**Kick-off: line-card receptacle, 9 x 16**

Router and server builders need the line-card half of their backplane joint: a right-angle receptacle connector with 144 contacts. Plan for 200,000 a year. We are a small connector maker. Our dies cut no web or slot narrower than 0.8 of the strip's thickness, and our moulds fill walls below 0.8 mm only over short stretches.

**Fixed by the backplane header** (from its floor, first column and middle row)
- Upright blades 0.3 x 0.7 mm, columns 1.9 mm apart, rows 1.35 mm. Signals are 4.9 mm long, grounds 5.5 mm, the last 0.3 mm pointed.
- Grounds, counted from the bottom: rows 1, 4, 7 in odd columns and 3, 6, 9 in even ones.
- Guide post 4 x 18.5 mm with a 90° point, 4.8 mm left and 3.0 mm below.
- Walls beside the blades 14.0 mm apart and 8 mm high. Keying channels 1.2 mm wide and 0.7 mm deep, in pairs 2.4 mm apart, centred at 8.5 and 19.9 mm above, 4.7 and 23.7 mm below.

**Fixed by the card**
- Top 5.6 mm below the middle row, edge 10.15 mm behind the header's floor, 1.0 to 3.2 mm thick, plated holes 0.34 to 0.44 mm.

**Targets**
- At most 43 mm of card edge and 16 mm of card depth.
- Accept a card 1 mm out of line; withstand 50 N sideways from the post.
- Mate below 60 N, wipe at least 1 mm, last 100 matings.
- Pairs of 100 ohm ±10% at 50 ps edges, halves within 5 ps.
- 0.75 A in every contact at once, below 4 W of heat.
- Earth the post 2 mm before any blade connects.
- Fitted after the card's last soldering, at benches with a 3 kN flat-plate press and hand drivers. Removable without heat, leaving the card usable.
- Air from -40 to 70 °C; plastics V-0.
- Works cost: 60 dollars.

The designer's answer:

**What 144 blades ask for**

Each blade needs enough force for a clean joint, yet the card must go home below 60 N. I aim at 0.3 N on each face of a blade. With friction of 0.3, sliding takes 144 x 2 x 0.3 x 0.3 = 26 N, which leaves room for the peak as the beams open.

The other loads are 50 N sideways from the post and the force that fixes the connector to the card. Soldering is ruled out, so the tails are pressed in. I allow 15 N a tail, an estimate: 145 tails, one of them for earthing the post, need about 2.2 kN.

**Loose bent pins or moulded columns**

The obvious layout is one housing with 144 bent pins pushed in from behind. The top row stands 11 mm above the card. A free leg of 0.45 x 0.175 mm and that length buckles at about 7 N even with both ends clamped (4π²EI/L²), half of what pressing needs.

So each column becomes a wafer: nine contacts moulded into a plate 1.8 mm thick, with 0.8 mm of plastic on either side of the strip. Tails stand 1.35 mm apart, and the connector covers 14.35 mm of card. At 1.6 mm it would cover 16.35 mm and miss the limit.

The header's ground pattern gives two kinds of wafer, A and B, eight of each. A shield plate on every wafer would add sixteen stampings. The cost aim rules them out, and the wider ground tracks do the screening.

**Two beams on each blade**

A single beam of 0.6 N on one face would push the blades aside with 144 x 0.6 = 86 N in all. Two beams on opposite faces cancel.

Each beam tapers from 0.475 mm at its base and is lifted 0.22 mm. With a mean width of 0.41 mm and 3.5 mm of spring, 3EIδ/L³ gives 0.3 N. Stress at the base is 0.3 x 3.4 / 0.0024 = 425 MPa. A blade against the side of its 0.44 mm throat lifts one beam 0.29 mm, and stress rises to 560 MPa. That needs hard-rolled phosphor bronze.

Stainless spring strip has about six times the resistance. The longest path would go from some 35 to 200 milliohm, and 0.75 A everywhere would make up to 16 W.

**A tail that never closes solid**

The smallest hole and the die limit together set the strip. In a 0.34 mm hole, strip of 0.175 mm has a chord of 0.29 mm to fit into. The tail is an eye 0.47 mm wide with a 0.19 mm slot. Its two legs are 0.14 mm each, exactly 0.8 of the strip, and make 0.28 mm when shut. Strip of 0.20 mm would need legs of 0.16 mm, or 0.32 mm shut, in a chord of 0.275 mm. The eye ends 0.95 mm below the card's top, so it also works in a 1.0 mm card.

**Keeping a pair in step**

Tracks turn the corner in two 45° bends, so the outer track of a pair is about 2 mm longer. It runs through a window of air for up to 5 mm, where signals travel faster. Over that stretch both tracks are 0.65 mm wide instead of 0.45 mm, to hold the impedance. Signals in the end rows have no ground beyond them and widen to 0.8 mm.

**Getting blades through the front**

The housing has a funnel for each blade, from 1.55 x 1.1 mm down to a throat of 0.44 x 0.86 mm. Behind it the beams need 0.82 mm of room to one side. Grooves on both sides at the same height would leave 1.9 - 1.64 = 0.26 mm between columns. I put the upper beam on one side and the lower on the other, and swap them row by row. The wall is then 1.9 - 0.82 - 0.28 = 0.8 mm, with a short neck of 0.26 mm where it changes sides at each row. The right end wall reaches 1.62 mm past the last column, which leaves 1.62 - 0.82 = 0.8 mm beside the grooves. At 1.2 mm it would be 0.38 mm thick along their whole 5.7 mm, less than half of the moulds' limit.

Ribs above and below fit the header's channels. Their spacing differs, so the connector mates one way up.

**A path for the post's push**

If only the housing took the post, its side load would reach the card through the nearest wafer and its tails. A separate guide block stands on the card instead. Its bore opens to 4.2 mm at the front, against 4.3 mm in the housing, so once the post has entered both, the block bears before the housing does. A hollow spigot on the housing fits the block with 0.02 mm a side, while the wafers have 0.05 mm.

A 1.8 mm dowel and one screw hold the block. The screw goes in behind the guide's bore, because an ear at the right end, two screw diameters wide, would add 4.4 mm and overrun the 43 mm.

A bronze clip in the block earths the post. The post meets it at least 5.2 mm before home, and the first ground blade touches its beams at most 2.4 mm before home.

**Holding sixteen wafers on pitch**

Wafers touching face to face would add up their errors: 0.01 mm each makes 0.16 mm. Their pads therefore stop 0.02 mm short of the next wafer. A 0.5 mm stainless strip across the back sets the pitch, with a slot for a stud on each wafer and on the block.

Wafer A's roof covers its B neighbour too, so a flat plate set down behind the housing's band presses both. The roof's front end is an arm 0.65 mm thick with a hook that snaps past the housing's band. Snapping bends the arm 0.3 mm, a strain of about 1%; whether the glass-filled resin bears that is to be tested. The hooks hold only the top, so a flat steel retainer passes through the housing's roof and floor, behind two catches on the block, and stops it rocking.

**Making the pieces**

Housing, block and wafers are injection moulded in PPS-GF40. It is V-0, and it stays stiff at 70 °C, where PBT is already past its glass transition.
- The housing is pulled along the mating axis. That asks for 0.5° of draft, with funnels formed from the front and cavities from behind.
- The block needs slides for its seat, its right face and its upper features.
- Wafers are moulded round their contacts. Small holes mark where the mould grips the long tracks.

Contacts and clip come from progressive dies and are plated with gold on the crests and tin on the tails. Stiffener and retainer are stamped and tumbled; stainless needs no plating.

The only bought part is a 2.2 x 9.5 mm tapping screw. In a 3.2 mm card 6.3 mm of it enters the block. The next standard length, 13 mm, would bottom in the 9.5 mm pilot with a thin card.

**Order of assembly**

1. Mould the wafers round their contacts.
2. Stake the clip to the guide block.
3. Peg the wafers sideways onto the block, A and B in turn.
4. Lay on the stiffener and stake its 17 studs.
5. Push the stack into the housing until the hooks snap.
6. Press in the retainer from above.
7. At the card plant, press the connector home and drive the screw from below.

**Check against the brief**

- Card edge: met, 39.0 mm. Card depth: met, 14.35 mm.
- 1 mm out of line: met. The post's point still lands 1.5 mm inside the bore's 5.0 mm mouth.
- 50 N sideways: to be tested. Met first by the housing, 6 mm behind the header's floor, it puts up to 50 x 15.2 / 8.6 = 88 N on the dowel, about 115 MPa in bending.
- Mating force: to be tested; sliding alone is 26 N.
- Wipe: met, 4.6 - 3.45 = 1.15 mm for the short blades with the card fully home; it may stop 0.15 mm short at most.
- 100 matings: to be tested.
- Impedance: to be tested; I estimate 91 to 107 ohm.
- Pair timing: to be tested. The lowest pair of wafer B has room for only 3.7 mm of air and keeps an estimated 4 ps.
- Heat: met. 144 x 0.75² x 0.045 ohm = 3.6 W, taking every path as the longest and adding 10 milliohm for the joint; at the paths' own lengths it is 2 to 2.5 W.
- Earthing first: met, at least 5.2 - 2.4 = 2.8 mm ahead.
- Holes of 0.34 to 0.44 mm: met for fit, as the eye closes 0.07 to 0.18 mm; grip to be tested.
- Fitting: no heat, met; 2.2 kN of press force, to be tested.
- Removal: to be tested. A jack hooks 0.8 mm under the A roofs; the connector is scrap afterwards. The jack is still to be designed. The B wafers and the block come up only by the pegs, the stiffener and the housing, whose strength must be worked out before release.
- Temperature: to be tested. V-0: met by the resin.
- Die limit: met, with nothing to spare at the eye's legs.
- Mould limit: missed locally. Webs between rows are 0.25 mm and the necks between columns 0.26 mm. The housing's roof is about 0.5 mm under its top grooves, the block's floor about 0.5 mm under the bore, and wafer A's arm is 0.65 mm. The wafers' noses have only 0.17 mm of plastic on one side of each contact, over a length of 0.65 mm. Filling them is to be tested. Before release a moulding trial must settle whether these places, which the header, the card and the hook's flexing keep thin, need a freer-flowing resin such as LCP. That costs more, is weaker where flows meet and shifts the pairs' impedance. The model still has PPS-GF40.
- Cost and volume: not costed. 200,000 a year means 3.2 million wafers and 29 million contacts, which must be quoted against the 60 dollars before release. Omitting shields, gold only on the crests and a single screw serve it. Stamping and plating every contact as its own piece works against it.

design.py (build123d, millimetres) builds the pieces and their assembly, and ends with product, the parts list, where each made piece names the folder of its shop programs. Its other words: bodies: what moves as one, the first standing still; joins: how the copies of a body hold; flexible: thin and springy; order: each copy with the way it comes from, and how far; stands: false if it is held, hung or bolted down; mounted: what a wall, door or bench holds; set: formed after fitting; part_of: the larger machine; yearly: how many are made in a year; spec: the ratings, loads, sizes and flows of such a product; tools: tool points with their payload.

FILE: design.py
"""Right-angle backplane receptacle: 9 x 16 press-fit contacts in 16 wafers, with a guide at the left end."""
from functools import cache
from math import cos, radians, sin, tan

from build123d import *


# In every piece x runs from the middle of its first column, y back from the mating face, z up from the middle row.
COLUMNS, ROWS = 16, 9
COL_PITCH, ROW_PITCH = 1.9, 1.35
PAIRS, PAIR_PITCH = COLUMNS // 2, 2 * COL_PITCH
DRAFT = 0.5
SLOPE = tan(radians(DRAFT))
SHUT_SLOPE = tan(radians(3.5))  # where a mould's halves shut on each other through a window
LEAD_IN, FILLET = 0.15, 0.2
FIT, SLIP = 0.02, 0.05  # each side: the housing bears on the guide block before it bears on a wafer
PLAY, END_PLAY = 0.1, 0.15  # at a free face; where a catch must fall in
SEAT_Z, STEP_Y = -5.6, 9.9  # the card's top face; the end of all that hangs below it, 0.25 short of the card's edge
CARD = 1.0  # the screw's head stands off by the card's thickness, which may be 1 to 3.2

# Housing
LEFT = -8.6
RIGHT = (COLUMNS - 1) * COL_PITCH + 1.62  # leaves a wall of 0.8 beside the last column's grooves
FACE_Z, NOSE_Z, NOSE_LEAD = 6.2, 6.85, 1.1
BAND_FRONT, BAND_CREST, BAND_REAR = 8.7, 10.2, 12.7
BAND_STEP_Z, BAND_Z, FOOT_FLAT = 7.1, 7.85, 0.4
MOUTH = (1.55, 1.1)
THROAT, MOUTH_DEPTH, FRONT_WALL = (0.44, 0.86), 0.6, 2.0
CHANNEL_X, CHANNEL_Z = 0.28, 6.0  # half the channel that a column's blades stand in
CELL_X, CELL_LAP = 0.82, 0.03  # the beams' grooves lie left and right of it in turn, which keeps the walls 0.8 thick
ROW_WALL, ROW_WALL_Y = 0.25, 4.8  # walls part the rows where they mate
RAMP_X, RAMP_Y = 0.5, 7.1  # ramps gather the beams' tips as the wafers go in
STOP_Y = 7.7  # the wafers stop on the walls between the channels
RIB_X, RIB_Z, RIB_LEAD = ((-0.8, 0.2), (1.6, 2.6)), 7.5, 0.9
TOP_RIB_PAIRS, BOTTOM_RIB_PAIRS = (2, 5), (1, 6)
GROOVE_Z, GROOVE_FORK, GROOVE_END = 6.55, 5.8, 7.1
LATCH_X, SIDE_GROOVE_X = (0.05, 0.8), (1.1, 1.7)

# Guide end of the housing
GUIDE_X, GUIDE_HALF_W, GUIDE_HALF_H, GUIDE_FLOOR = -4.8, 2.85, 5.6, 5.7
GUIDE_LEAD, VEE_END, VEE_Y = 0.5, 0.6, 4.7
LIP_STEP, LIP_Y = 0.3, 1.2
NOTCH_MOUTH, NOTCH_END, NOTCH_Y = 5.0, 1.1, 3.3
BORE_Z, BORE_D, BORE_MOUTH_D = -3.0, 4.2, 5.0  # for the header's post of 4 x 18.5 with a point of 90 degrees, which bears in the guide block
LUG_X, LUG_Z = (0.7, 2.1), 7.7
SOCKET_Y, SOCKET_Z, SOCKET_RIGHT = 6.85, 5.9, -1.7
SPIGOT_WALL = 1.0
CHEEK_Y, CHEEK_Z, CHEEK_SEAT = 6.4, 6.1, -7.95

# Contacts
STRIP, BEND_R = 0.175, 0.35
SIGNAL_W, GROUND_W = 0.45, 0.8
GROUND_ROWS = {"A": (0, 3, 6), "B": (2, 5, 8)}
BEAMS_W, BEAM_SLOT, BEAM_BASE = 1.1, 0.15, (6.85, 7.1)  # shoulders of 45 degrees lead from the short base into the track, which keeps the impedance
BEAM_TIP_Y, BEAM_TIP_W = 2.5, 0.3
BEAM_ROOT, BEAM_LEGS = 6.7, ((1.15, 20), (2.35, -10), (0.5, 45))  # length and angle; the blade lifts each crest 0.22, at 0.3 N, and the short tip stays off its groove's wall
JOG_Y, LANE_Z, LANE_PITCH = (STOP_Y, 9.1), -4.3, 1.15  # pairs of about 100 ohm in the plastic
CORNER, CORNER_STEP = 0.5, 0.8
AIR_L, AIR_W, AIR_END, AIR_TRACK_W = 5.0, 1.0, 0.6, 0.65  # air along a pair's outer track makes up its 13 ps; wider tracks keep the impedance
END_TRACK_W = 0.8  # a signal in an end row has no ground beyond it, and is wider from its pair's air to its tail
TAIL_Y, TAIL_PITCH, TAIL_L, TAIL_SHOULDER = 11.5, 1.35, 1.2, 0.3
NECK_W, TIP_W, EYE_W = 0.28, 0.15, 0.47  # eye of a needle for a plated hole of 0.34 to 0.44, IEC 60352-5
EYE_DEPTH, EYE_L, EYE_FLAT, EYE_SLOT = 0.5, 0.9, 0.2, 0.19

# Wafers
WAFER_T = COL_PITCH - PLAY
WAFER_X = (-WAFER_T / 2, WAFER_T / 2)
NOSE_Y, NOSE_H = 7.05, 11.6
REAR, REAR_CHAMFER, TOE_Y, TOE_Z = 23.4, 0.8, 24.5, -2.85
PLATE_Z, ROOF_Z, SEAM = CHANNEL_Z - SLIP, 6.9, 0.2
ROOF_X = (WAFER_X[0], WAFER_X[0] + PAIR_PITCH - SEAM)
GRIP_X, GRIP_WINDOW, GRIP_NOTCH, GRIP_Z = (-0.25, 0.55), (20.0, 21.6), 22.1, 5.1  # for the teeth of the removal tool
GRIP_LEDGE = 0.8  # a tooth hooks this far under the roof
ARM_ROOT, ARM_GAP, HOOK_Y, BARB = 15.0, 0.3, 9.0, 0.3  # the press bears behind the root, over the middle of the tails
HOOK_X = (LATCH_X[0] + PLAY, LATCH_X[1] - PLAY)
PAD_Y = (BAND_CREST + END_PLAY, 12.4)
FOOT_L, STANDOFF = 0.8, 0.3
PEGS, PEG_D, PEG_L, PEG_HOLE_D = ((18.2, 4.3), (21.4, 1.6)), 1.2, 0.7, 1.3  # a slip fit that only lines the wafers up
SPACERS, SPACER_D = ((11.2, 4.3), (22.6, 4.6), (23.5, -4.4), (11.2, -4.5)), 1.0  # they stop short of the next wafer: stiffener and housing set the pitch
PINCH_Y, PINCH_D, PINCH_ROWS = 10.0, 0.6, range(3, ROWS)  # holes where the mould holds the long tracks

# Guide block
BLOCK_LEFT, BLOCK_EDGE, TOP_GROOVE_W, TOP_GROOVE_DEPTH = -8.9, 0.4, 2.0, 0.9
BLOCK_RIGHT, BLOCK_FRONT = WAFER_X[1] - COL_PITCH, BAND_CREST + PLAY
HOLLOW_W, HOLLOW_Y, HOLLOW_Z = 4.0, 19.0, (0.3, 5.0)
COLLAR_Y, COLLAR_Z, CATCH_H, BLOCK_STUD_X = 9.0, -0.1, 2.0, -6.9
DOWEL, DOWEL_D, DOWEL_L = (-6.2, 12.6), 1.8, 1.5  # for a plain hole of 1.85 in the card, which it enters before the tails
SCREW_Y, PILOT_D, PILOT_L, PILOT_MOUTH_D = (HOLLOW_Y + REAR) / 2, 2.0, 9.5, 2.4
SCREW_D, SCREW_L, HEAD_D, HEAD_H = 2.2, 9.5, 4.2, 1.83  # ISO 7049 ST2.2

# Retainer
KEY_X, KEY_T, KEY_HEAD_Y = -7.1, 0.3, 5.7
KEY_Y, KEY_BARB, KEY_POINT = 7.8, 0.08, 0.5

# Ground clip
CLIP_X, CLIP_Y, CLIP_W, CLIP_TOP = -COL_PITCH, 18.4, 2.8, -0.7
FINGER_W, FINGER_ROOT, FINGER_LEGS = 2.4, 16.6, ((5.1, -14.5), (1.3, 30))  # the post lifts its gilt crest 0.43, at 0.8 N, 2.8 before a blade meets a beam
RIVETS, RIVET_D, RIVET_HEAD_D, RIVET_HEAD_H = [(CLIP_Y, BORE_Z + z) for z in (-1.1, 1.1)], 0.8, 1.4, 0.35

# Stiffener
STIFFENER_X, STIFFENER_Z, STIFFENER_T = (-8.75, RIGHT), (-1.7, 5.6), 0.5
END_NOTCH, END_NOTCH_Z = (2.0, 1.4), 3.7
STUD_W, STUD_H, STUD_R, STUD_Z = 0.9, 1.8, 0.25, 0.8
STAKE_RIM, STAKE_T = 0.35, 0.55
STUDS_X = [BLOCK_STUD_X, *[c * COL_PITCH for c in range(COLUMNS)]]

LIFT = CARD + HEAD_H - SEAT_Z


def across(x):
    """Sketch plane with y and z as its axes; it extrudes to the right."""
    return Plane.YZ.offset(x)


def facing(y):
    """Sketch plane with x and z as its axes; it extrudes to the front."""
    return Plane.XZ.offset(-y)


def span(u, v, mode=Mode.ADD):
    """A rectangle between two pairs of edges."""
    with Locations((sum(u) / 2, sum(v) / 2)):
        Rectangle(abs(u[1] - u[0]), abs(v[1] - v[0]), mode=mode)


def outline(*points, mode=Mode.ADD):
    """A polygon through the points, whichever way round they run."""
    points = [Vector(p) for p in points]
    turn = sum(a.cross(b).Z for a, b in zip(points, points[1:] + points[:1]))
    Polygon(*(points if turn > 0 else points[::-1]), align=None, mode=mode)


def ribbon(points, width):
    """A strip of even width along the points, mitred at each corner."""
    points = [Vector(p) for p in points]
    normals = [(b - a).normalized().rotate(Axis.Z, 90) for a, b in zip(points, points[1:])]
    mitres = [(m + n) * (width / 2 / (1 + m.dot(n))) for m, n in zip(normals[:1] + normals, normals + normals[-1:])]
    outline(*[p + m for p, m in zip(points, mitres)], *[p - m for p, m in zip(points, mitres)][::-1])


def pair_places(pairs=range(PAIRS)):
    return Locations(*[(k * PAIR_PITCH, 0) for k in pairs])


def row_z(row):
    return (row - ROWS // 2) * ROW_PITCH


def nose_z(y):
    return NOSE_Z - SLOPE * (BAND_FRONT - y)


def groove_z(y):
    return GROOVE_Z - SLOPE * (BAND_CREST - y)


@cache
def window():
    """The way in for one blade: funnel and throat."""
    with BuildPart() as room:
        for y, size in ((0, MOUTH), (MOUTH_DEPTH, THROAT)):
            with BuildSketch(facing(y)):
                Rectangle(*size)
        loft()
        with BuildSketch(facing(FRONT_WALL)):
            Rectangle(*THROAT)
        extrude(amount=FRONT_WALL - MOUTH_DEPTH)
    return room.part


def hand(row):
    """The side, in x, of a row's upper beam. Its lower beam is on the other, beside the upper beam of the row below."""
    return 1 if row % 2 else -1


def cell(row, x, lap, end):
    """Sketches the groove that a row's upper beam shares with the next row's lower one."""
    span((0, hand(row) * x), (max(row_z(row) - lap, -end), min(row_z(row + 1) + lap, end)))


@cache
def channel():
    """The room for one column: nine windows, each with a cell behind it for a blade and two beams."""
    with BuildPart() as room:
        with BuildSketch(facing(STOP_Y)):
            Rectangle(2 * CHANNEL_X, 2 * CHANNEL_Z)
        extrude(amount=STOP_Y - FRONT_WALL, taper=DRAFT)
        for row in range(-1, ROWS):
            with BuildSketch(facing(STOP_Y)):
                cell(row, CELL_X, CELL_LAP, CHANNEL_Z)
            extrude(amount=STOP_Y - FRONT_WALL, taper=DRAFT)
        for y, x in ((STOP_Y, RAMP_X), (RAMP_Y, CHANNEL_X - SLIP)):
            with BuildSketch(facing(y)):
                Rectangle(2 * x, 2 * (CHANNEL_Z - SLOPE * (STOP_Y - y)))
        loft()
        with BuildSketch(facing(ROW_WALL_Y)):
            with GridLocations(0, ROW_PITCH, 1, ROWS - 1):
                Rectangle(COL_PITCH, ROW_WALL)
        extrude(amount=ROW_WALL_Y - FRONT_WALL, taper=-DRAFT, mode=Mode.SUBTRACT)
        with Locations(*[(0, 0, row_z(r)) for r in range(ROWS)]):
            add(window())
    return room.part


def hollow(y, less=0):
    """Sketches the guide block's upper hollow as it is at y, less so much all round."""
    more = 2 * (SLOPE * (HOLLOW_Y - y) - less)
    with Locations((GUIDE_X, sum(HOLLOW_Z) / 2)):
        RectangleRounded(HOLLOW_W + more, HOLLOW_Z[1] - HOLLOW_Z[0] + more, 2 * FILLET)


@cache
def spigot():
    """It pilots the stack into the housing, and hands the funnel's side load to the guide block."""
    with BuildPart() as tube:
        with BuildSketch(facing(SOCKET_Y)):
            hollow(SOCKET_Y, FIT)
        extrude(amount=SOCKET_Y - BAND_REAR, taper=DRAFT)
        chamfer(tube.faces().sort_by(Axis.Y)[-1].edges(), 2 * LEAD_IN)
        with BuildSketch(facing(BAND_REAR)):
            hollow(BAND_REAR, FIT + SPIGOT_WALL)
        extrude(amount=BAND_REAR - SOCKET_Y, taper=DRAFT, mode=Mode.SUBTRACT)
    return tube.part


@cache
def key_slot():
    """The retainer's way through the housing's roof and floor. It is open to the rear, and grows higher that way."""
    with BuildPart() as room:
        for back in (0, BAND_CREST - KEY_Y):
            with BuildSketch(facing(KEY_Y + back)):
                with Locations((KEY_X, 0)):
                    Rectangle(KEY_T + 2 * SLOPE * back, 2 * (nose_z(KEY_Y) + SHUT_SLOPE * back))
        loft()
    return room.part


@cache
def make_housing():
    """The nose that enters the header, the band that catches the wafers, and the guide funnel."""
    nose = [(0, FACE_Z), (NOSE_LEAD, nose_z(NOSE_LEAD)), (BAND_FRONT, NOSE_Z), (BAND_FRONT, BAND_STEP_Z)]
    under_band, rear_draft = ROOF_Z + PLAY, SLOPE * (BAND_REAR - BAND_FRONT)
    with BuildPart() as housing:
        # Nose and cross band; the ends are drafted both ways from a land, across which the mould parts
        with BuildSketch(across(LEFT)):
            outline(*nose, (BAND_CREST, BAND_Z), (BAND_REAR, BAND_Z), (BAND_REAR, under_band), (BAND_CREST, under_band),
                    (BAND_CREST, CHANNEL_Z), (STEP_Y, CHANNEL_Z), (STEP_Y, -BAND_Z), (STEP_Y - FOOT_FLAT, -BAND_Z),
                    *[(y, -z) for y, z in nose[::-1]])
        extrude(amount=RIGHT - LEFT + 1)
        with BuildSketch():
            outline((LEFT + LIP_STEP, 0), (LEFT + LIP_STEP, LIP_Y), (LEFT + SLOPE * (CHEEK_Y - LIP_Y), LIP_Y),
                    (LEFT, CHEEK_Y), (LEFT, BAND_FRONT), (LEFT + rear_draft, BAND_REAR),
                    (RIGHT - rear_draft, BAND_REAR), (RIGHT, BAND_FRONT), (RIGHT, CHEEK_Y), (RIGHT - SLOPE * CHEEK_Y, 0))
        extrude(amount=BAND_Z + 1, both=True, mode=Mode.INTERSECT)

        # Ribs for the header's channels; the pairs above and below differ, so that it mates one way up
        with BuildSketch(facing(STEP_Y)):
            for side, pairs in ((1, TOP_RIB_PAIRS), (-1, BOTTOM_RIB_PAIRS)):
                with pair_places(pairs):
                    for x in RIB_X:
                        span(x, (side * (FACE_Z - 0.1), side * RIB_Z))
        extrude(amount=STEP_Y, taper=DRAFT)
        with BuildSketch(across(0)):
            for side in (1, -1):
                outline((0, side * FACE_Z), (RIB_LEAD, side * RIB_Z), (0, side * RIB_Z))
        extrude(amount=RIGHT, mode=Mode.SUBTRACT)

        # Forked grooves on top; the long fork ends in the band as the catch for a wafer's hook
        for x, end in ((LATCH_X, STOP_Y), (SIDE_GROOVE_X, GROOVE_END), ((LATCH_X[1] - 0.1, SIDE_GROOVE_X[0] + 0.1), GROOVE_FORK)):
            with BuildSketch(facing(end)):
                with pair_places():
                    span(x, (groove_z(end), BAND_Z + 1))
            extrude(amount=end, taper=-DRAFT, mode=Mode.SUBTRACT)
        with BuildSketch(facing(BAND_CREST)):
            with pair_places():
                span(LATCH_X, (0, BAND_Z + 1))
        extrude(amount=BAND_CREST - STOP_Y, mode=Mode.SUBTRACT)

        # Guide pocket, with V-shaped lead-ins in its roof, floor and cheek, and the bore for the post
        with BuildSketch(facing(GUIDE_FLOOR)):
            with Locations((GUIDE_X, 0)):
                Rectangle(2 * GUIDE_HALF_W, 2 * GUIDE_HALF_H)
        extrude(amount=GUIDE_FLOOR, taper=-DRAFT, mode=Mode.SUBTRACT)
        with BuildSketch():
            with Locations((GUIDE_X, 0)):
                outline((-GUIDE_HALF_W, 0), (-VEE_END, VEE_Y), (-VEE_END, GUIDE_FLOOR),
                        (VEE_END, GUIDE_FLOOR), (VEE_END, VEE_Y), (GUIDE_HALF_W, 0))
        extrude(amount=BAND_Z, both=True, mode=Mode.SUBTRACT)
        with BuildSketch():
            with Locations((GUIDE_X + GUIDE_HALF_W, 0)):
                outline((-GUIDE_LEAD, 0), (0, GUIDE_LEAD), (GUIDE_LEAD, 0))
        extrude(amount=GUIDE_HALF_H, both=True, mode=Mode.SUBTRACT)
        with BuildSketch(across(LEFT)):
            outline((0, NOTCH_MOUTH), (NOTCH_Y, NOTCH_END), (NOTCH_Y, -NOTCH_END), (0, -NOTCH_MOUTH))
        extrude(amount=GUIDE_X - LEFT, mode=Mode.SUBTRACT)
        with Locations(facing(GUIDE_FLOOR).location * Pos(GUIDE_X, BORE_Z)):
            CounterSinkHole(BORE_D / 2 + SLIP, BORE_MOUTH_D / 2, depth=STOP_Y - GUIDE_FLOOR, counter_sink_angle=90)

        # Lugs behind the lead-ins, and stops for the retainer beside the left ones
        for x, front in (([GUIDE_X + x for x in LUG_X], GUIDE_FLOOR), ([GUIDE_X - x for x in LUG_X], GUIDE_FLOOR),
                         ((KEY_X - KEY_T, GUIDE_X - LUG_X[0] - 0.1), BAND_FRONT)):
            with BuildSketch(facing(STEP_Y)):
                for side in (1, -1):
                    span(x, (side * FACE_Z, side * LUG_Z))
            extrude(amount=STEP_Y - front, taper=DRAFT)

        # From behind: rooms for the wafers, the block's catches and cheek, and the retainer
        for x, z, floor in (((SOCKET_RIGHT, RIGHT + 1), CHANNEL_Z, STOP_Y),
                            ((LEFT - 1, SOCKET_RIGHT), SOCKET_Z, SOCKET_Y),
                            ((LEFT - 1, CHEEK_SEAT), CHEEK_Z + SLIP, CHEEK_Y)):
            with BuildSketch(facing(floor)):
                span(x, (-z, z))
            extrude(amount=floor - BAND_REAR, taper=-DRAFT, mode=Mode.SUBTRACT)
        add(key_slot(), mode=Mode.SUBTRACT)

        add(spigot())
        with Locations(*[(c * COL_PITCH, 0) for c in range(COLUMNS)]):
            add(channel(), mode=Mode.SUBTRACT)
    return housing.part


def lane(row):
    """The two corners of a row's track, between which it falls at 45 degrees."""
    y, z, corner = TAIL_Y + row * TAIL_PITCH, LANE_Z + row * LANE_PITCH, CORNER + row * CORNER_STEP
    return Vector(y - corner, z), Vector(y, z - corner)


def track_line(row):
    """The middle of a track: from its beams into its lane, round the corners and down to its tail."""
    first, second = [(p.X, p.Y) for p in lane(row)]
    return [(NOSE_Y, row_z(row)), (JOG_Y[0], row_z(row)), (JOG_Y[1], first[1]), first, second, (second[0], SEAT_Z + TAIL_SHOULDER)]


def air_line(row):
    """The stretch of a track along which its pair runs half in air."""
    first, second = lane(row)
    fall = (second - first).normalized()
    end = second - fall * AIR_END
    rest = AIR_L - (end - first).length
    return [(max(first.X - rest, JOG_Y[1]), first.Y), first, end] if rest > 0 else [end - fall * AIR_L, end]


def tail(y, top):
    """Sketches a press-fit tail that hangs from the height top: two legs of even width round an eye."""
    a, b, c, d = [SEAT_Z - EYE_DEPTH + length / 2 for length in (EYE_L, EYE_FLAT, -EYE_FLAT, -EYE_L)]
    side = [(NECK_W, top), (NECK_W, a), (EYE_W, b), (EYE_W, c), (NECK_W, d), (TIP_W, SEAT_Z - TAIL_L)]
    outline(*[(y + w / 2, z) for w, z in side], *[(y - w / 2, z) for w, z in side[::-1]])
    left, right = y - EYE_SLOT / 2, y + EYE_SLOT / 2
    outline((y, a - FIT), (right, b - FIT), (right, c + FIT), (y, d + FIT), (left, c + FIT), (left, b - FIT), mode=Mode.SUBTRACT)


@cache
def leaf(x, start, root, legs):
    """A spring's edge, seen from above: along y from start to root, then bent into legs that lean toward +x."""
    way = 1 if root > start else -1
    points = [Vector(x, start), Vector(x, root)]
    for length, angle in legs:
        points.append(points[-1] + Vector(sin(radians(angle)), way * cos(radians(angle))) * length)
    with BuildSketch() as edge:
        with BuildLine():
            FilletPolyline(*points, radius=BEND_R + STRIP / 2)
        trace(line_width=STRIP)
    return edge.sketch


@cache
def track(row, width):
    """The flat part of a contact, from the base of its beams to its tail."""
    z = row_z(row)
    with BuildSketch() as flat:
        ribbon(track_line(row), SIGNAL_W)
        if width == GROUND_W:
            ribbon([(STEP_Y, lane(row)[0].Y), *track_line(row)[3:]], GROUND_W)
        elif row in (0, ROWS - 1):
            ribbon([*air_line(row)[:-1], *track_line(row)[-2:]], END_TRACK_W)
        else:
            ribbon(air_line(row), AIR_TRACK_W)
        base = [(y, BEAMS_W) for y in BEAM_BASE] + [(BEAM_BASE[1] + (BEAMS_W - SIGNAL_W) / 2, SIGNAL_W)]
        outline(*[(y, z + w / 2) for y, w in base], *[(y, z - w / 2) for y, w in base[::-1]])
        tail(*track_line(row)[-1])
    return flat.sketch


def beam_legs(side):
    return tuple((length, side * angle) for length, angle in BEAM_LEGS)

@cache
def beam(side):
    """An upper beam. It tapers to its tip, bows out to that side, and presses on that face of the blade."""
    with BuildPart() as spring:
        with BuildSketch():
            add(leaf(0, BEAM_BASE[0], BEAM_ROOT, beam_legs(side)))
        extrude(amount=BEAMS_W, dir=(0, 0, 1))
        with BuildSketch(Plane.YZ):
            outline((BEAM_BASE[0], BEAM_SLOT / 2), (BEAM_BASE[0], BEAMS_W / 2), (BEAM_TIP_Y, BEAM_SLOT / 2 + BEAM_TIP_W), (BEAM_TIP_Y, BEAM_SLOT / 2))
        extrude(amount=COL_PITCH, both=True, mode=Mode.INTERSECT)
    return spring.part

@cache
def make_contact(row, width):
    """One conductor: two beams that pinch the blade between them, track and tail."""
    with BuildPart() as contact:
        with BuildSketch(Plane.YZ):
            add(track(row, width))
        extrude(amount=STRIP / 2, both=True)
        with Locations((0, 0, row_z(row))):
            add([beam(hand(row)), beam(hand(row)).rotate(Axis.Y, 180)])
    return contact.part


def column(kind):
    """Row and track width of the nine contacts in wafer A or B."""
    return [(row, GROUND_W if row in GROUND_ROWS[kind] else SIGNAL_W) for row in range(ROWS)]


def rear_edge(top):
    """The stepped back that the wafers and the guide block share."""
    return [(TOE_Y, SEAT_Z), (TOE_Y, TOE_Z), (REAR, TOE_Z), (REAR, top)]


@cache
def stud():
    """It passes through the stiffener, and its end is staked hot into a head."""
    with BuildPart() as pin:
        for y, rim, length in ((REAR, 0, STIFFENER_T), (REAR + STIFFENER_T, STAKE_RIM, STAKE_T)):
            with BuildSketch(facing(y)):
                with Locations((0, STUD_Z)):
                    RectangleRounded(STUD_W + 2 * rim, STUD_H + 2 * rim, STUD_R + rim)
            extrude(amount=-length)
    return pin.part


@cache
def wafer_plate(kind):
    """A plate on two feet, with a thin nose, pegs and spacers, and air along the outer track of each pair."""
    with BuildPart() as plate:
        with BuildSketch(across(WAFER_X[0])):
            outline((STOP_Y, PLATE_Z), (STOP_Y, -PLATE_Z), (STEP_Y - 2 * LEAD_IN, -PLATE_Z), (STEP_Y, SEAT_Z), *rear_edge(PLATE_Z))
            span((STEP_Y + FOOT_L, TOE_Y - FOOT_L), (SEAT_Z, SEAT_Z + STANDOFF), mode=Mode.SUBTRACT)
        extrude(amount=WAFER_T)
        with BuildSketch(across(WAFER_X[0])):
            for row in range(1, ROWS):
                if not {row - 1, row} & set(GROUND_ROWS[kind]):
                    ribbon(air_line(row), AIR_W)
            for first, second in map(lane, PINCH_ROWS):
                with Locations((PINCH_Y, first.Y), (first + second) / 2):
                    Circle(PINCH_D / 2)
        extrude(amount=WAFER_T, mode=Mode.SUBTRACT)
        with BuildSketch(facing(STOP_Y)):
            Rectangle(2 * (CHANNEL_X - SLIP), NOSE_H)
            for row in range(-1, ROWS):
                cell(row, CELL_X - SLIP, CELL_LAP - PLAY, NOSE_H / 2)
        extrude(amount=STOP_Y - NOSE_Y)
        chamfer([edge for edge in plate.edges().group_by(Axis.Y)[0].filter_by(Axis.Z) if abs(edge.center().X) > CHANNEL_X], LEAD_IN)
        for places, d, length in ((SPACERS, SPACER_D, COL_PITCH - WAFER_T - FIT), (PEGS, PEG_D, PEG_L)):
            with BuildSketch(across(WAFER_X[0])):
                with Locations(*places):
                    Circle(d / 2)
            extrude(amount=-length)
        chamfer(plate.faces().group_by(Axis.X)[0].edges(), LEAD_IN)
        with Locations(*[across(WAFER_X[1]).location * Pos(*peg) for peg in PEGS]):
            Hole(PEG_HOLE_D / 2, PEG_L)
        add(stud())
    return plate.part


@cache
def make_wafer_a():
    """The left wafer of a pair. Its roof covers both, and the roof's free front end is the arm that carries the hook."""
    under, crest = PLATE_Z + ARM_GAP, ROOF_Z + PLAY + BARB
    catch, front = BAND_CREST - END_PLAY, BAND_CREST + END_PLAY
    with BuildPart() as wafer:
        add(wafer_plate("A"))
        with BuildSketch(across(ROOF_X[0])):
            outline((front, PLATE_Z), (REAR, PLATE_Z), (REAR, ROOF_Z - REAR_CHAMFER), (REAR - REAR_CHAMFER, ROOF_Z), (front, ROOF_Z))
            with Locations((front, PLATE_Z + ARM_GAP / 2)):
                SlotOverall(2 * (ARM_ROOT - front), ARM_GAP, mode=Mode.SUBTRACT)
        extrude(amount=ROOF_X[1] - ROOF_X[0])
        with BuildSketch(Plane.XY.offset(under)):  # room for wafer B's pad
            span((WAFER_X[1], ROOF_X[1]), (front, PAD_Y[1] + END_PLAY))
        extrude(amount=ROOF_Z - under, mode=Mode.SUBTRACT)
        with BuildSketch(across(HOOK_X[0])):
            outline((HOOK_Y, GROOVE_Z), (front, under), (front, ROOF_Z), (catch, ROOF_Z),
                    (catch, crest), (catch - BARB, crest), (HOOK_Y, ROOF_Z - SLIP))
        extrude(amount=HOOK_X[1] - HOOK_X[0])
        with BuildSketch(Plane.XY.offset(GRIP_Z)):
            span(GRIP_X, GRIP_WINDOW)
            span(GRIP_X, (GRIP_NOTCH, REAR))
        extrude(amount=ROOF_Z - GRIP_Z, mode=Mode.SUBTRACT)
        with BuildSketch(across(WAFER_X[0])):  # the ledge by which the removal tool lifts
            span((GRIP_WINDOW[0] - GRIP_LEDGE, GRIP_WINDOW[0]), (GRIP_Z, PLATE_Z))
        extrude(amount=WAFER_T, mode=Mode.SUBTRACT)
        add([make_contact(*contact) for contact in column("A")], mode=Mode.SUBTRACT)
    return wafer.part


@cache
def make_wafer_b():
    """The right wafer of a pair, with its grounds in other rows. Its pad keeps the housing's band off the hook's arm."""
    with BuildPart() as wafer:
        add(wafer_plate("B"))
        with BuildSketch(across(WAFER_X[0])):
            span(PAD_Y, (PLATE_Z, ROOF_Z + PLAY - SLIP))
        extrude(amount=WAFER_T)
        chamfer(wafer.edges().group_by(Axis.Z)[-1].sort_by(Axis.Y)[0], LEAD_IN)
        add([make_contact(*contact) for contact in column("B")], mode=Mode.SUBTRACT)
    return wafer.part


@cache
def rivet():
    """A pin of the guide block that passes through the ground clip and is staked hot."""
    with BuildPart() as pin:
        for x, d, length in ((CLIP_X - STRIP / 2, RIVET_D, STRIP), (CLIP_X + STRIP / 2, RIVET_HEAD_D, RIVET_HEAD_H)):
            with BuildSketch(across(x)):
                Circle(d / 2)
            extrude(amount=length)
    return pin.part


@cache
def make_guide_block():
    """It takes the post, the housing's spigot and the ground clip, and is pegged and screwed to the card."""
    right, front = BLOCK_RIGHT, BLOCK_FRONT
    with BuildPart() as block:
        # Body and cheek, with a groove along the top
        with BuildSketch(across(BLOCK_LEFT)):
            outline((CHEEK_Y + PLAY, CHEEK_Z), (CHEEK_Y + PLAY, -CHEEK_Z), (STEP_Y - LEAD_IN, -CHEEK_Z), (STEP_Y, SEAT_Z),
                    *rear_edge(ROOF_Z - REAR_CHAMFER), (REAR - REAR_CHAMFER, ROOF_Z), (front, ROOF_Z), (front, CHEEK_Z))
        extrude(amount=right - BLOCK_LEFT)
        with BuildSketch(facing(CHEEK_Y)):
            outline((BLOCK_LEFT, -BAND_Z), (right + 1, -BAND_Z), (right + 1, ROOF_Z),
                    (BLOCK_LEFT + BLOCK_EDGE, ROOF_Z), (BLOCK_LEFT, ROOF_Z - BLOCK_EDGE))
            span((GUIDE_X - TOP_GROOVE_W / 2, GUIDE_X + TOP_GROOVE_W / 2), (ROOF_Z - TOP_GROOVE_DEPTH, ROOF_Z), mode=Mode.SUBTRACT)
        extrude(amount=CHEEK_Y - TOE_Y, taper=DRAFT, mode=Mode.INTERSECT)
        with BuildSketch(facing(front)):
            span((CHEEK_SEAT - PLAY, right + 1), (-BAND_Z, BAND_Z))
        extrude(amount=front, taper=-DRAFT, mode=Mode.SUBTRACT)
        with BuildSketch(facing(BAND_REAR + PLAY)):
            span((BLOCK_LEFT, LEFT), (CHEEK_Z, BAND_Z))
        extrude(amount=BAND_REAR + PLAY - front, mode=Mode.SUBTRACT)

        # Two catches inside the cheek, behind which the retainer passes
        with BuildSketch(facing(KEY_Y)):
            for side in (1, -1):
                span((LEFT, KEY_X + KEY_T / 2), (side * (SOCKET_Z - SLIP - CATCH_H), side * (SOCKET_Z - SLIP)))
        extrude(amount=KEY_Y - SOCKET_Y)

        # The spigot's hollow, and the post's bore with a collar at its mouth
        with BuildSketch(facing(front)):
            hollow(front)
        extrude(amount=front - HOLLOW_Y, taper=DRAFT, mode=Mode.SUBTRACT)
        with BuildSketch(facing(front)):
            span((LEFT, right), (SEAT_Z, COLLAR_Z))
        extrude(amount=front - COLLAR_Y, taper=DRAFT)
        with BuildSketch(facing(COLLAR_Y)):
            with Locations((GUIDE_X, BORE_Z)):
                Circle(BORE_D / 2)
        extrude(amount=COLLAR_Y - HOLLOW_Y, taper=DRAFT, mode=Mode.SUBTRACT)
        with Locations(facing(COLLAR_Y).location * Pos(GUIDE_X, BORE_Z)):
            CounterSinkHole(BORE_D / 2 - PLAY, BORE_D / 2 + LEAD_IN, depth=1, counter_sink_angle=90)

        # From the right: the clip's bed and pins, its finger's window, and the holes for a wafer's pegs
        for x, y, z in ((CLIP_X - STRIP / 2, (FINGER_ROOT, CLIP_Y + CLIP_W / 2 + PLAY), (SEAT_Z, CLIP_TOP + FIT)),
                        (GUIDE_X, (front, FINGER_ROOT + FILLET), [BORE_Z + side * (FINGER_W / 2 + LEAD_IN) for side in (-1, 1)])):
            with BuildSketch(across(x)):
                span(y, z)
            extrude(amount=right - x, mode=Mode.SUBTRACT)
        with Locations(*[(0, *place) for place in RIVETS]):
            add(rivet())
        with Locations(*[across(right).location * Pos(*peg) for peg in PEGS]):
            Hole(PEG_HOLE_D / 2, PEG_L)

        # From below: the screw's pilot with its lead-in, and the dowel
        with BuildSketch(Plane.XY.offset(SEAT_Z)):
            with Locations((GUIDE_X, SCREW_Y)):
                Circle(PILOT_D / 2)
        extrude(amount=PILOT_L, taper=DRAFT, mode=Mode.SUBTRACT)
        with Locations(Location((GUIDE_X, SCREW_Y, SEAT_Z), (180, 0, 0))):
            CounterSinkHole(PILOT_D / 2 - PLAY, PILOT_MOUTH_D / 2, depth=1, counter_sink_angle=30)
        with BuildSketch(Plane.XY.offset(SEAT_Z)):
            with Locations(DOWEL):
                Circle(DOWEL_D / 2)
        extrude(amount=-DOWEL_L)
        chamfer(block.faces().sort_by(Axis.Z)[0].edges(), 2 * LEAD_IN)
        with Locations((BLOCK_STUD_X, 0)):
            add(stud())
    return block.part


@cache
def key_outline():
    """A head, and a pointed leg whose barb bites into the housing's roof."""
    with BuildSketch() as flat:
        outline((KEY_HEAD_Y, NOSE_Z), (KEY_HEAD_Y, LUG_Z), (BAND_FRONT, LUG_Z), (BAND_FRONT, KEY_POINT - LUG_Z),
                (BAND_FRONT - LEAD_IN, -LUG_Z), (KEY_Y + LEAD_IN, -LUG_Z), (KEY_Y, KEY_POINT - LUG_Z),
                (KEY_Y, SOCKET_Z), (KEY_Y - KEY_BARB, SOCKET_Z + FILLET), (KEY_Y - KEY_BARB, NOSE_Z))
    return flat.sketch


@cache
def make_retainer():
    """A cotter through the housing's roof and floor: it locks both to the guide block, so that the housing can't rock."""
    with BuildPart() as key:
        with BuildSketch(across(KEY_X)):
            add(key_outline())
        extrude(amount=KEY_T / 2, both=True)
    return key.part


@cache
def make_stiffener():
    """A strip across the back that holds the wafers and the guide block on their pitch."""
    with BuildPart() as stiffener:
        with BuildSketch(facing(REAR)):
            span(STIFFENER_X, STIFFENER_Z)
            with Locations(*[(x, END_NOTCH_Z) for x in STIFFENER_X]):
                Rectangle(*END_NOTCH, mode=Mode.SUBTRACT)
            with Locations(*[(x, STUD_Z) for x in STUDS_X]):
                RectangleRounded(STUD_W + 2 * SLIP, STUD_H + 2 * SLIP, STUD_R + SLIP, mode=Mode.SUBTRACT)
        extrude(amount=-STIFFENER_T)
    return stiffener.part


@cache
def clip_plate():
    """The flat part of the ground clip, with its tail and the holes for the block's pins."""
    with BuildSketch() as flat:
        span((CLIP_Y - CLIP_W / 2, CLIP_Y + CLIP_W / 2), (SEAT_Z + TAIL_SHOULDER, CLIP_TOP))
        tail(CLIP_Y, SEAT_Z + TAIL_SHOULDER)
        with Locations(*RIVETS):
            Circle(RIVET_D / 2 + FIT, mode=Mode.SUBTRACT)
    return flat.sketch


@cache
def make_ground_clip():
    """Its finger reaches forward toward the bore's mouth, wipes the guide post and earths it to the card before any signal meets."""
    with BuildPart() as clip:
        with BuildSketch(across(CLIP_X)):
            add(clip_plate())
        extrude(amount=STRIP / 2, both=True)
        with BuildSketch(Plane.XY.offset(BORE_Z)):
            add(leaf(CLIP_X, CLIP_Y - CLIP_W / 2, FINGER_ROOT, FINGER_LEGS))
        extrude(amount=FINGER_W / 2, both=True)
    return clip.part


def make_screw():
    """Holds the guide block to the card from below."""
    with BuildPart() as screw:
        with BuildSketch(Plane.XZ):
            outline((0, -SCREW_L), (0.2, -SCREW_L), (SCREW_D / 2, 0.8 * SCREW_D - SCREW_L), (SCREW_D / 2, 0),
                    (HEAD_D / 2, 0), (HEAD_D / 2, 0.58 * HEAD_H), (HEAD_D / 3, HEAD_H), (0, HEAD_H))
        revolve(axis=Axis.Z)
    return screw.part


def contact_name(row, width):
    return f"{'Ground' if width == GROUND_W else 'Signal'} contact {row + 1}"


def wafer_kind(col):
    return "AB"[col % 2]


def at_column(col):
    return Location((col * COL_PITCH, 0, LIFT))


def contacts(row, width):
    """Every copy of one contact, from left to right."""
    return [at_column(c) * make_contact(row, width) for c in range(COLUMNS) if (row, width) in column(wafer_kind(c))]


if __name__ == "__main__":
    assembly = Compound(children=[
        at_column(0) * make_housing(),  # Housing-1
        at_column(0) * make_guide_block(),  # Guide block-1
        at_column(0) * make_ground_clip(),  # Ground clip-1
        at_column(0) * make_retainer(),  # Retainer-1
        at_column(0) * make_stiffener(),  # Stiffener-1
        Location((GUIDE_X, SCREW_Y, LIFT + SEAT_Z - CARD), (180, 0, 0)) * make_screw(),  # Screw-1
        *[at_column(c) * make_wafer_a() for c in range(0, COLUMNS, 2)],  # Wafer A
        *[at_column(c) * make_wafer_b() for c in range(1, COLUMNS, 2)],  # Wafer B
        *contacts(0, SIGNAL_W),  # Signal contact 1
        *contacts(1, SIGNAL_W),  # Signal contact 2
        *contacts(2, SIGNAL_W),  # Signal contact 3
        *contacts(3, SIGNAL_W),  # Signal contact 4
        *contacts(4, SIGNAL_W),  # Signal contact 5
        *contacts(5, SIGNAL_W),  # Signal contact 6
        *contacts(6, SIGNAL_W),  # Signal contact 7
        *contacts(7, SIGNAL_W),  # Signal contact 8
        *contacts(8, SIGNAL_W),  # Signal contact 9
        *contacts(0, GROUND_W),  # Ground contact 1
        *contacts(2, GROUND_W),  # Ground contact 3
        *contacts(3, GROUND_W),  # Ground contact 4
        *contacts(5, GROUND_W),  # Ground contact 6
        *contacts(6, GROUND_W),  # Ground contact 7
        *contacts(8, GROUND_W),  # Ground contact 9
    ])

RESIN = "PPS-GF40"
BRONZE = "phosphor bronze"
BLACK = "#35353d plastic"
WAFERS = [f"Wafer {wafer_kind(c)}-{c // 2 + 1}" for c in range(COLUMNS)]
INSERTS = [[f"{contact_name(*contact)}-{sum(contact in column(wafer_kind(k)) for k in range(c + 1))}"
            for contact in column(wafer_kind(c))] for c in range(COLUMNS)]
CONTACTS = sorted({contact_name(*contact) for kind in "AB" for contact in column(kind)})

product = {
    "name": "Right-angle backplane receptacle, 9 x 16, with left guide",
    "yearly": 200000,
    "pieces": {
        "Housing": {"folder": "housing", "material": RESIN, "finish": BLACK},
        "Guide block": {"folder": "guide_block", "material": RESIN, "finish": BLACK, "set": True},
        "Wafer A": {"folder": "wafer_a", "material": RESIN, "finish": BLACK, "set": True},
        "Wafer B": {"folder": "wafer_b", "material": RESIN, "finish": BLACK, "set": True},
        "Ground clip": {"folder": "ground_clip", "material": BRONZE, "finish": "gold", "flexible": True},
        "Retainer": {"folder": "retainer", "material": "stainless spring steel 301", "finish": "stainless steel"},
        "Stiffener": {"folder": "stiffener", "material": "stainless steel 304", "finish": "stainless steel"},
        "Screw": {"bought": "TAPPING 2.2x9.5"},
        **{name: {"folder": name.lower().replace(" ", "_"), "material": BRONZE, "finish": "gold", "flexible": True} for name in CONTACTS},
    },
    "bodies": {"connector": ["Housing-1"]},
    "joins": [
        *[[wafer, contact, "overmould"] for wafer, inserts in zip(WAFERS, INSERTS) for contact in inserts],
        *[[copy, "Stiffener-1", "stake"] for copy in ["Guide block-1", *WAFERS]],
        *[[wafer, "Housing-1", "snap"] for wafer in WAFERS[::2]],
        ["Guide block-1", "Ground clip-1", "stake"],
        ["Retainer-1", "Housing-1", "press"],
    ],
    "order": [
        # A wafer is not pushed on: its mould closes on the nine contacts from the side, and it is shot round them
        *[{"group": f"column {c + 1}", "steps": [{"put": INSERTS[c][::2]}, {"put": INSERTS[c][1::2], "from": [1, 0, 0], "travel": 2},
                                                 {"put": [WAFERS[c]], "from": [1, 0, 0], "travel": 5}]} for c in range(COLUMNS)],
        {"group": "stack", "steps": [{"put": ["Guide block-1"]},
                                     {"put": ["Ground clip-1"], "from": [1, 0, 0], "travel": 3},  # its two pins are staked
                                     *[{"put": [f"@column {c + 1}"], "from": [1, 0, 0], "travel": 5} for c in range(COLUMNS)],
                                     {"put": ["Stiffener-1"], "from": [0, 1, 0], "travel": 3}]},  # then the 17 studs are staked
        {"put": ["Housing-1"]},
        {"put": ["@stack"], "from": [0, 1, 0], "travel": 14},
        {"put": ["Retainer-1"], "from": [0, 0, 1], "travel": 16},
        {"put": ["Screw-1"], "from": [0, 0, -1], "travel": 11},  # it comes loose, and goes in through the card once the tails are pressed home
    ],
    "stands": False,
    # The card holds the block by its dowel and screw, and each wafer on its two feet by its nine tails
    "mounted": ["Guide block-1", "Screw-1", *WAFERS],
    "part_of": "line card",
    "spec": {
        "size": [39.0, 24.5, 16.3], "grams": 18, "volts": 30, "watts": 2,
        "amps": {"Signal contact 9-1": 0.75, "Ground contact 9-1": 0.75},  # the longest tracks; all have this rating
        "mates": [],
        # It leaves the rack with its card, which has the grip and the levers; off the card it comes only with a driver and a jack
        "swap": {"pull": [0, 1, 0], "tools": False},
        "loads": [{"on": "Housing-1", "newtons": 60, "way": [0, 1, 0]},  # mating
                  {"on": "Housing-1", "newtons": 20, "way": [0, -1, 0]},  # the header's drag as the card is drawn
                  {"on": "Housing-1", "newtons": 50, "way": [-1, 0, 0], "at": [GUIDE_X - BORE_D / 2, SOCKET_Y, LIFT + BORE_Z]},  # the post steers the card
                  # Pressing in takes 15 N a tail, on every wafer at once
                  {"on": "Wafer A-1", "newtons": ROWS * 15, "way": [0, 0, -1], "at": [0, TAIL_Y + ROWS // 2 * TAIL_PITCH, LIFT + ROOF_Z]}],
    },
}
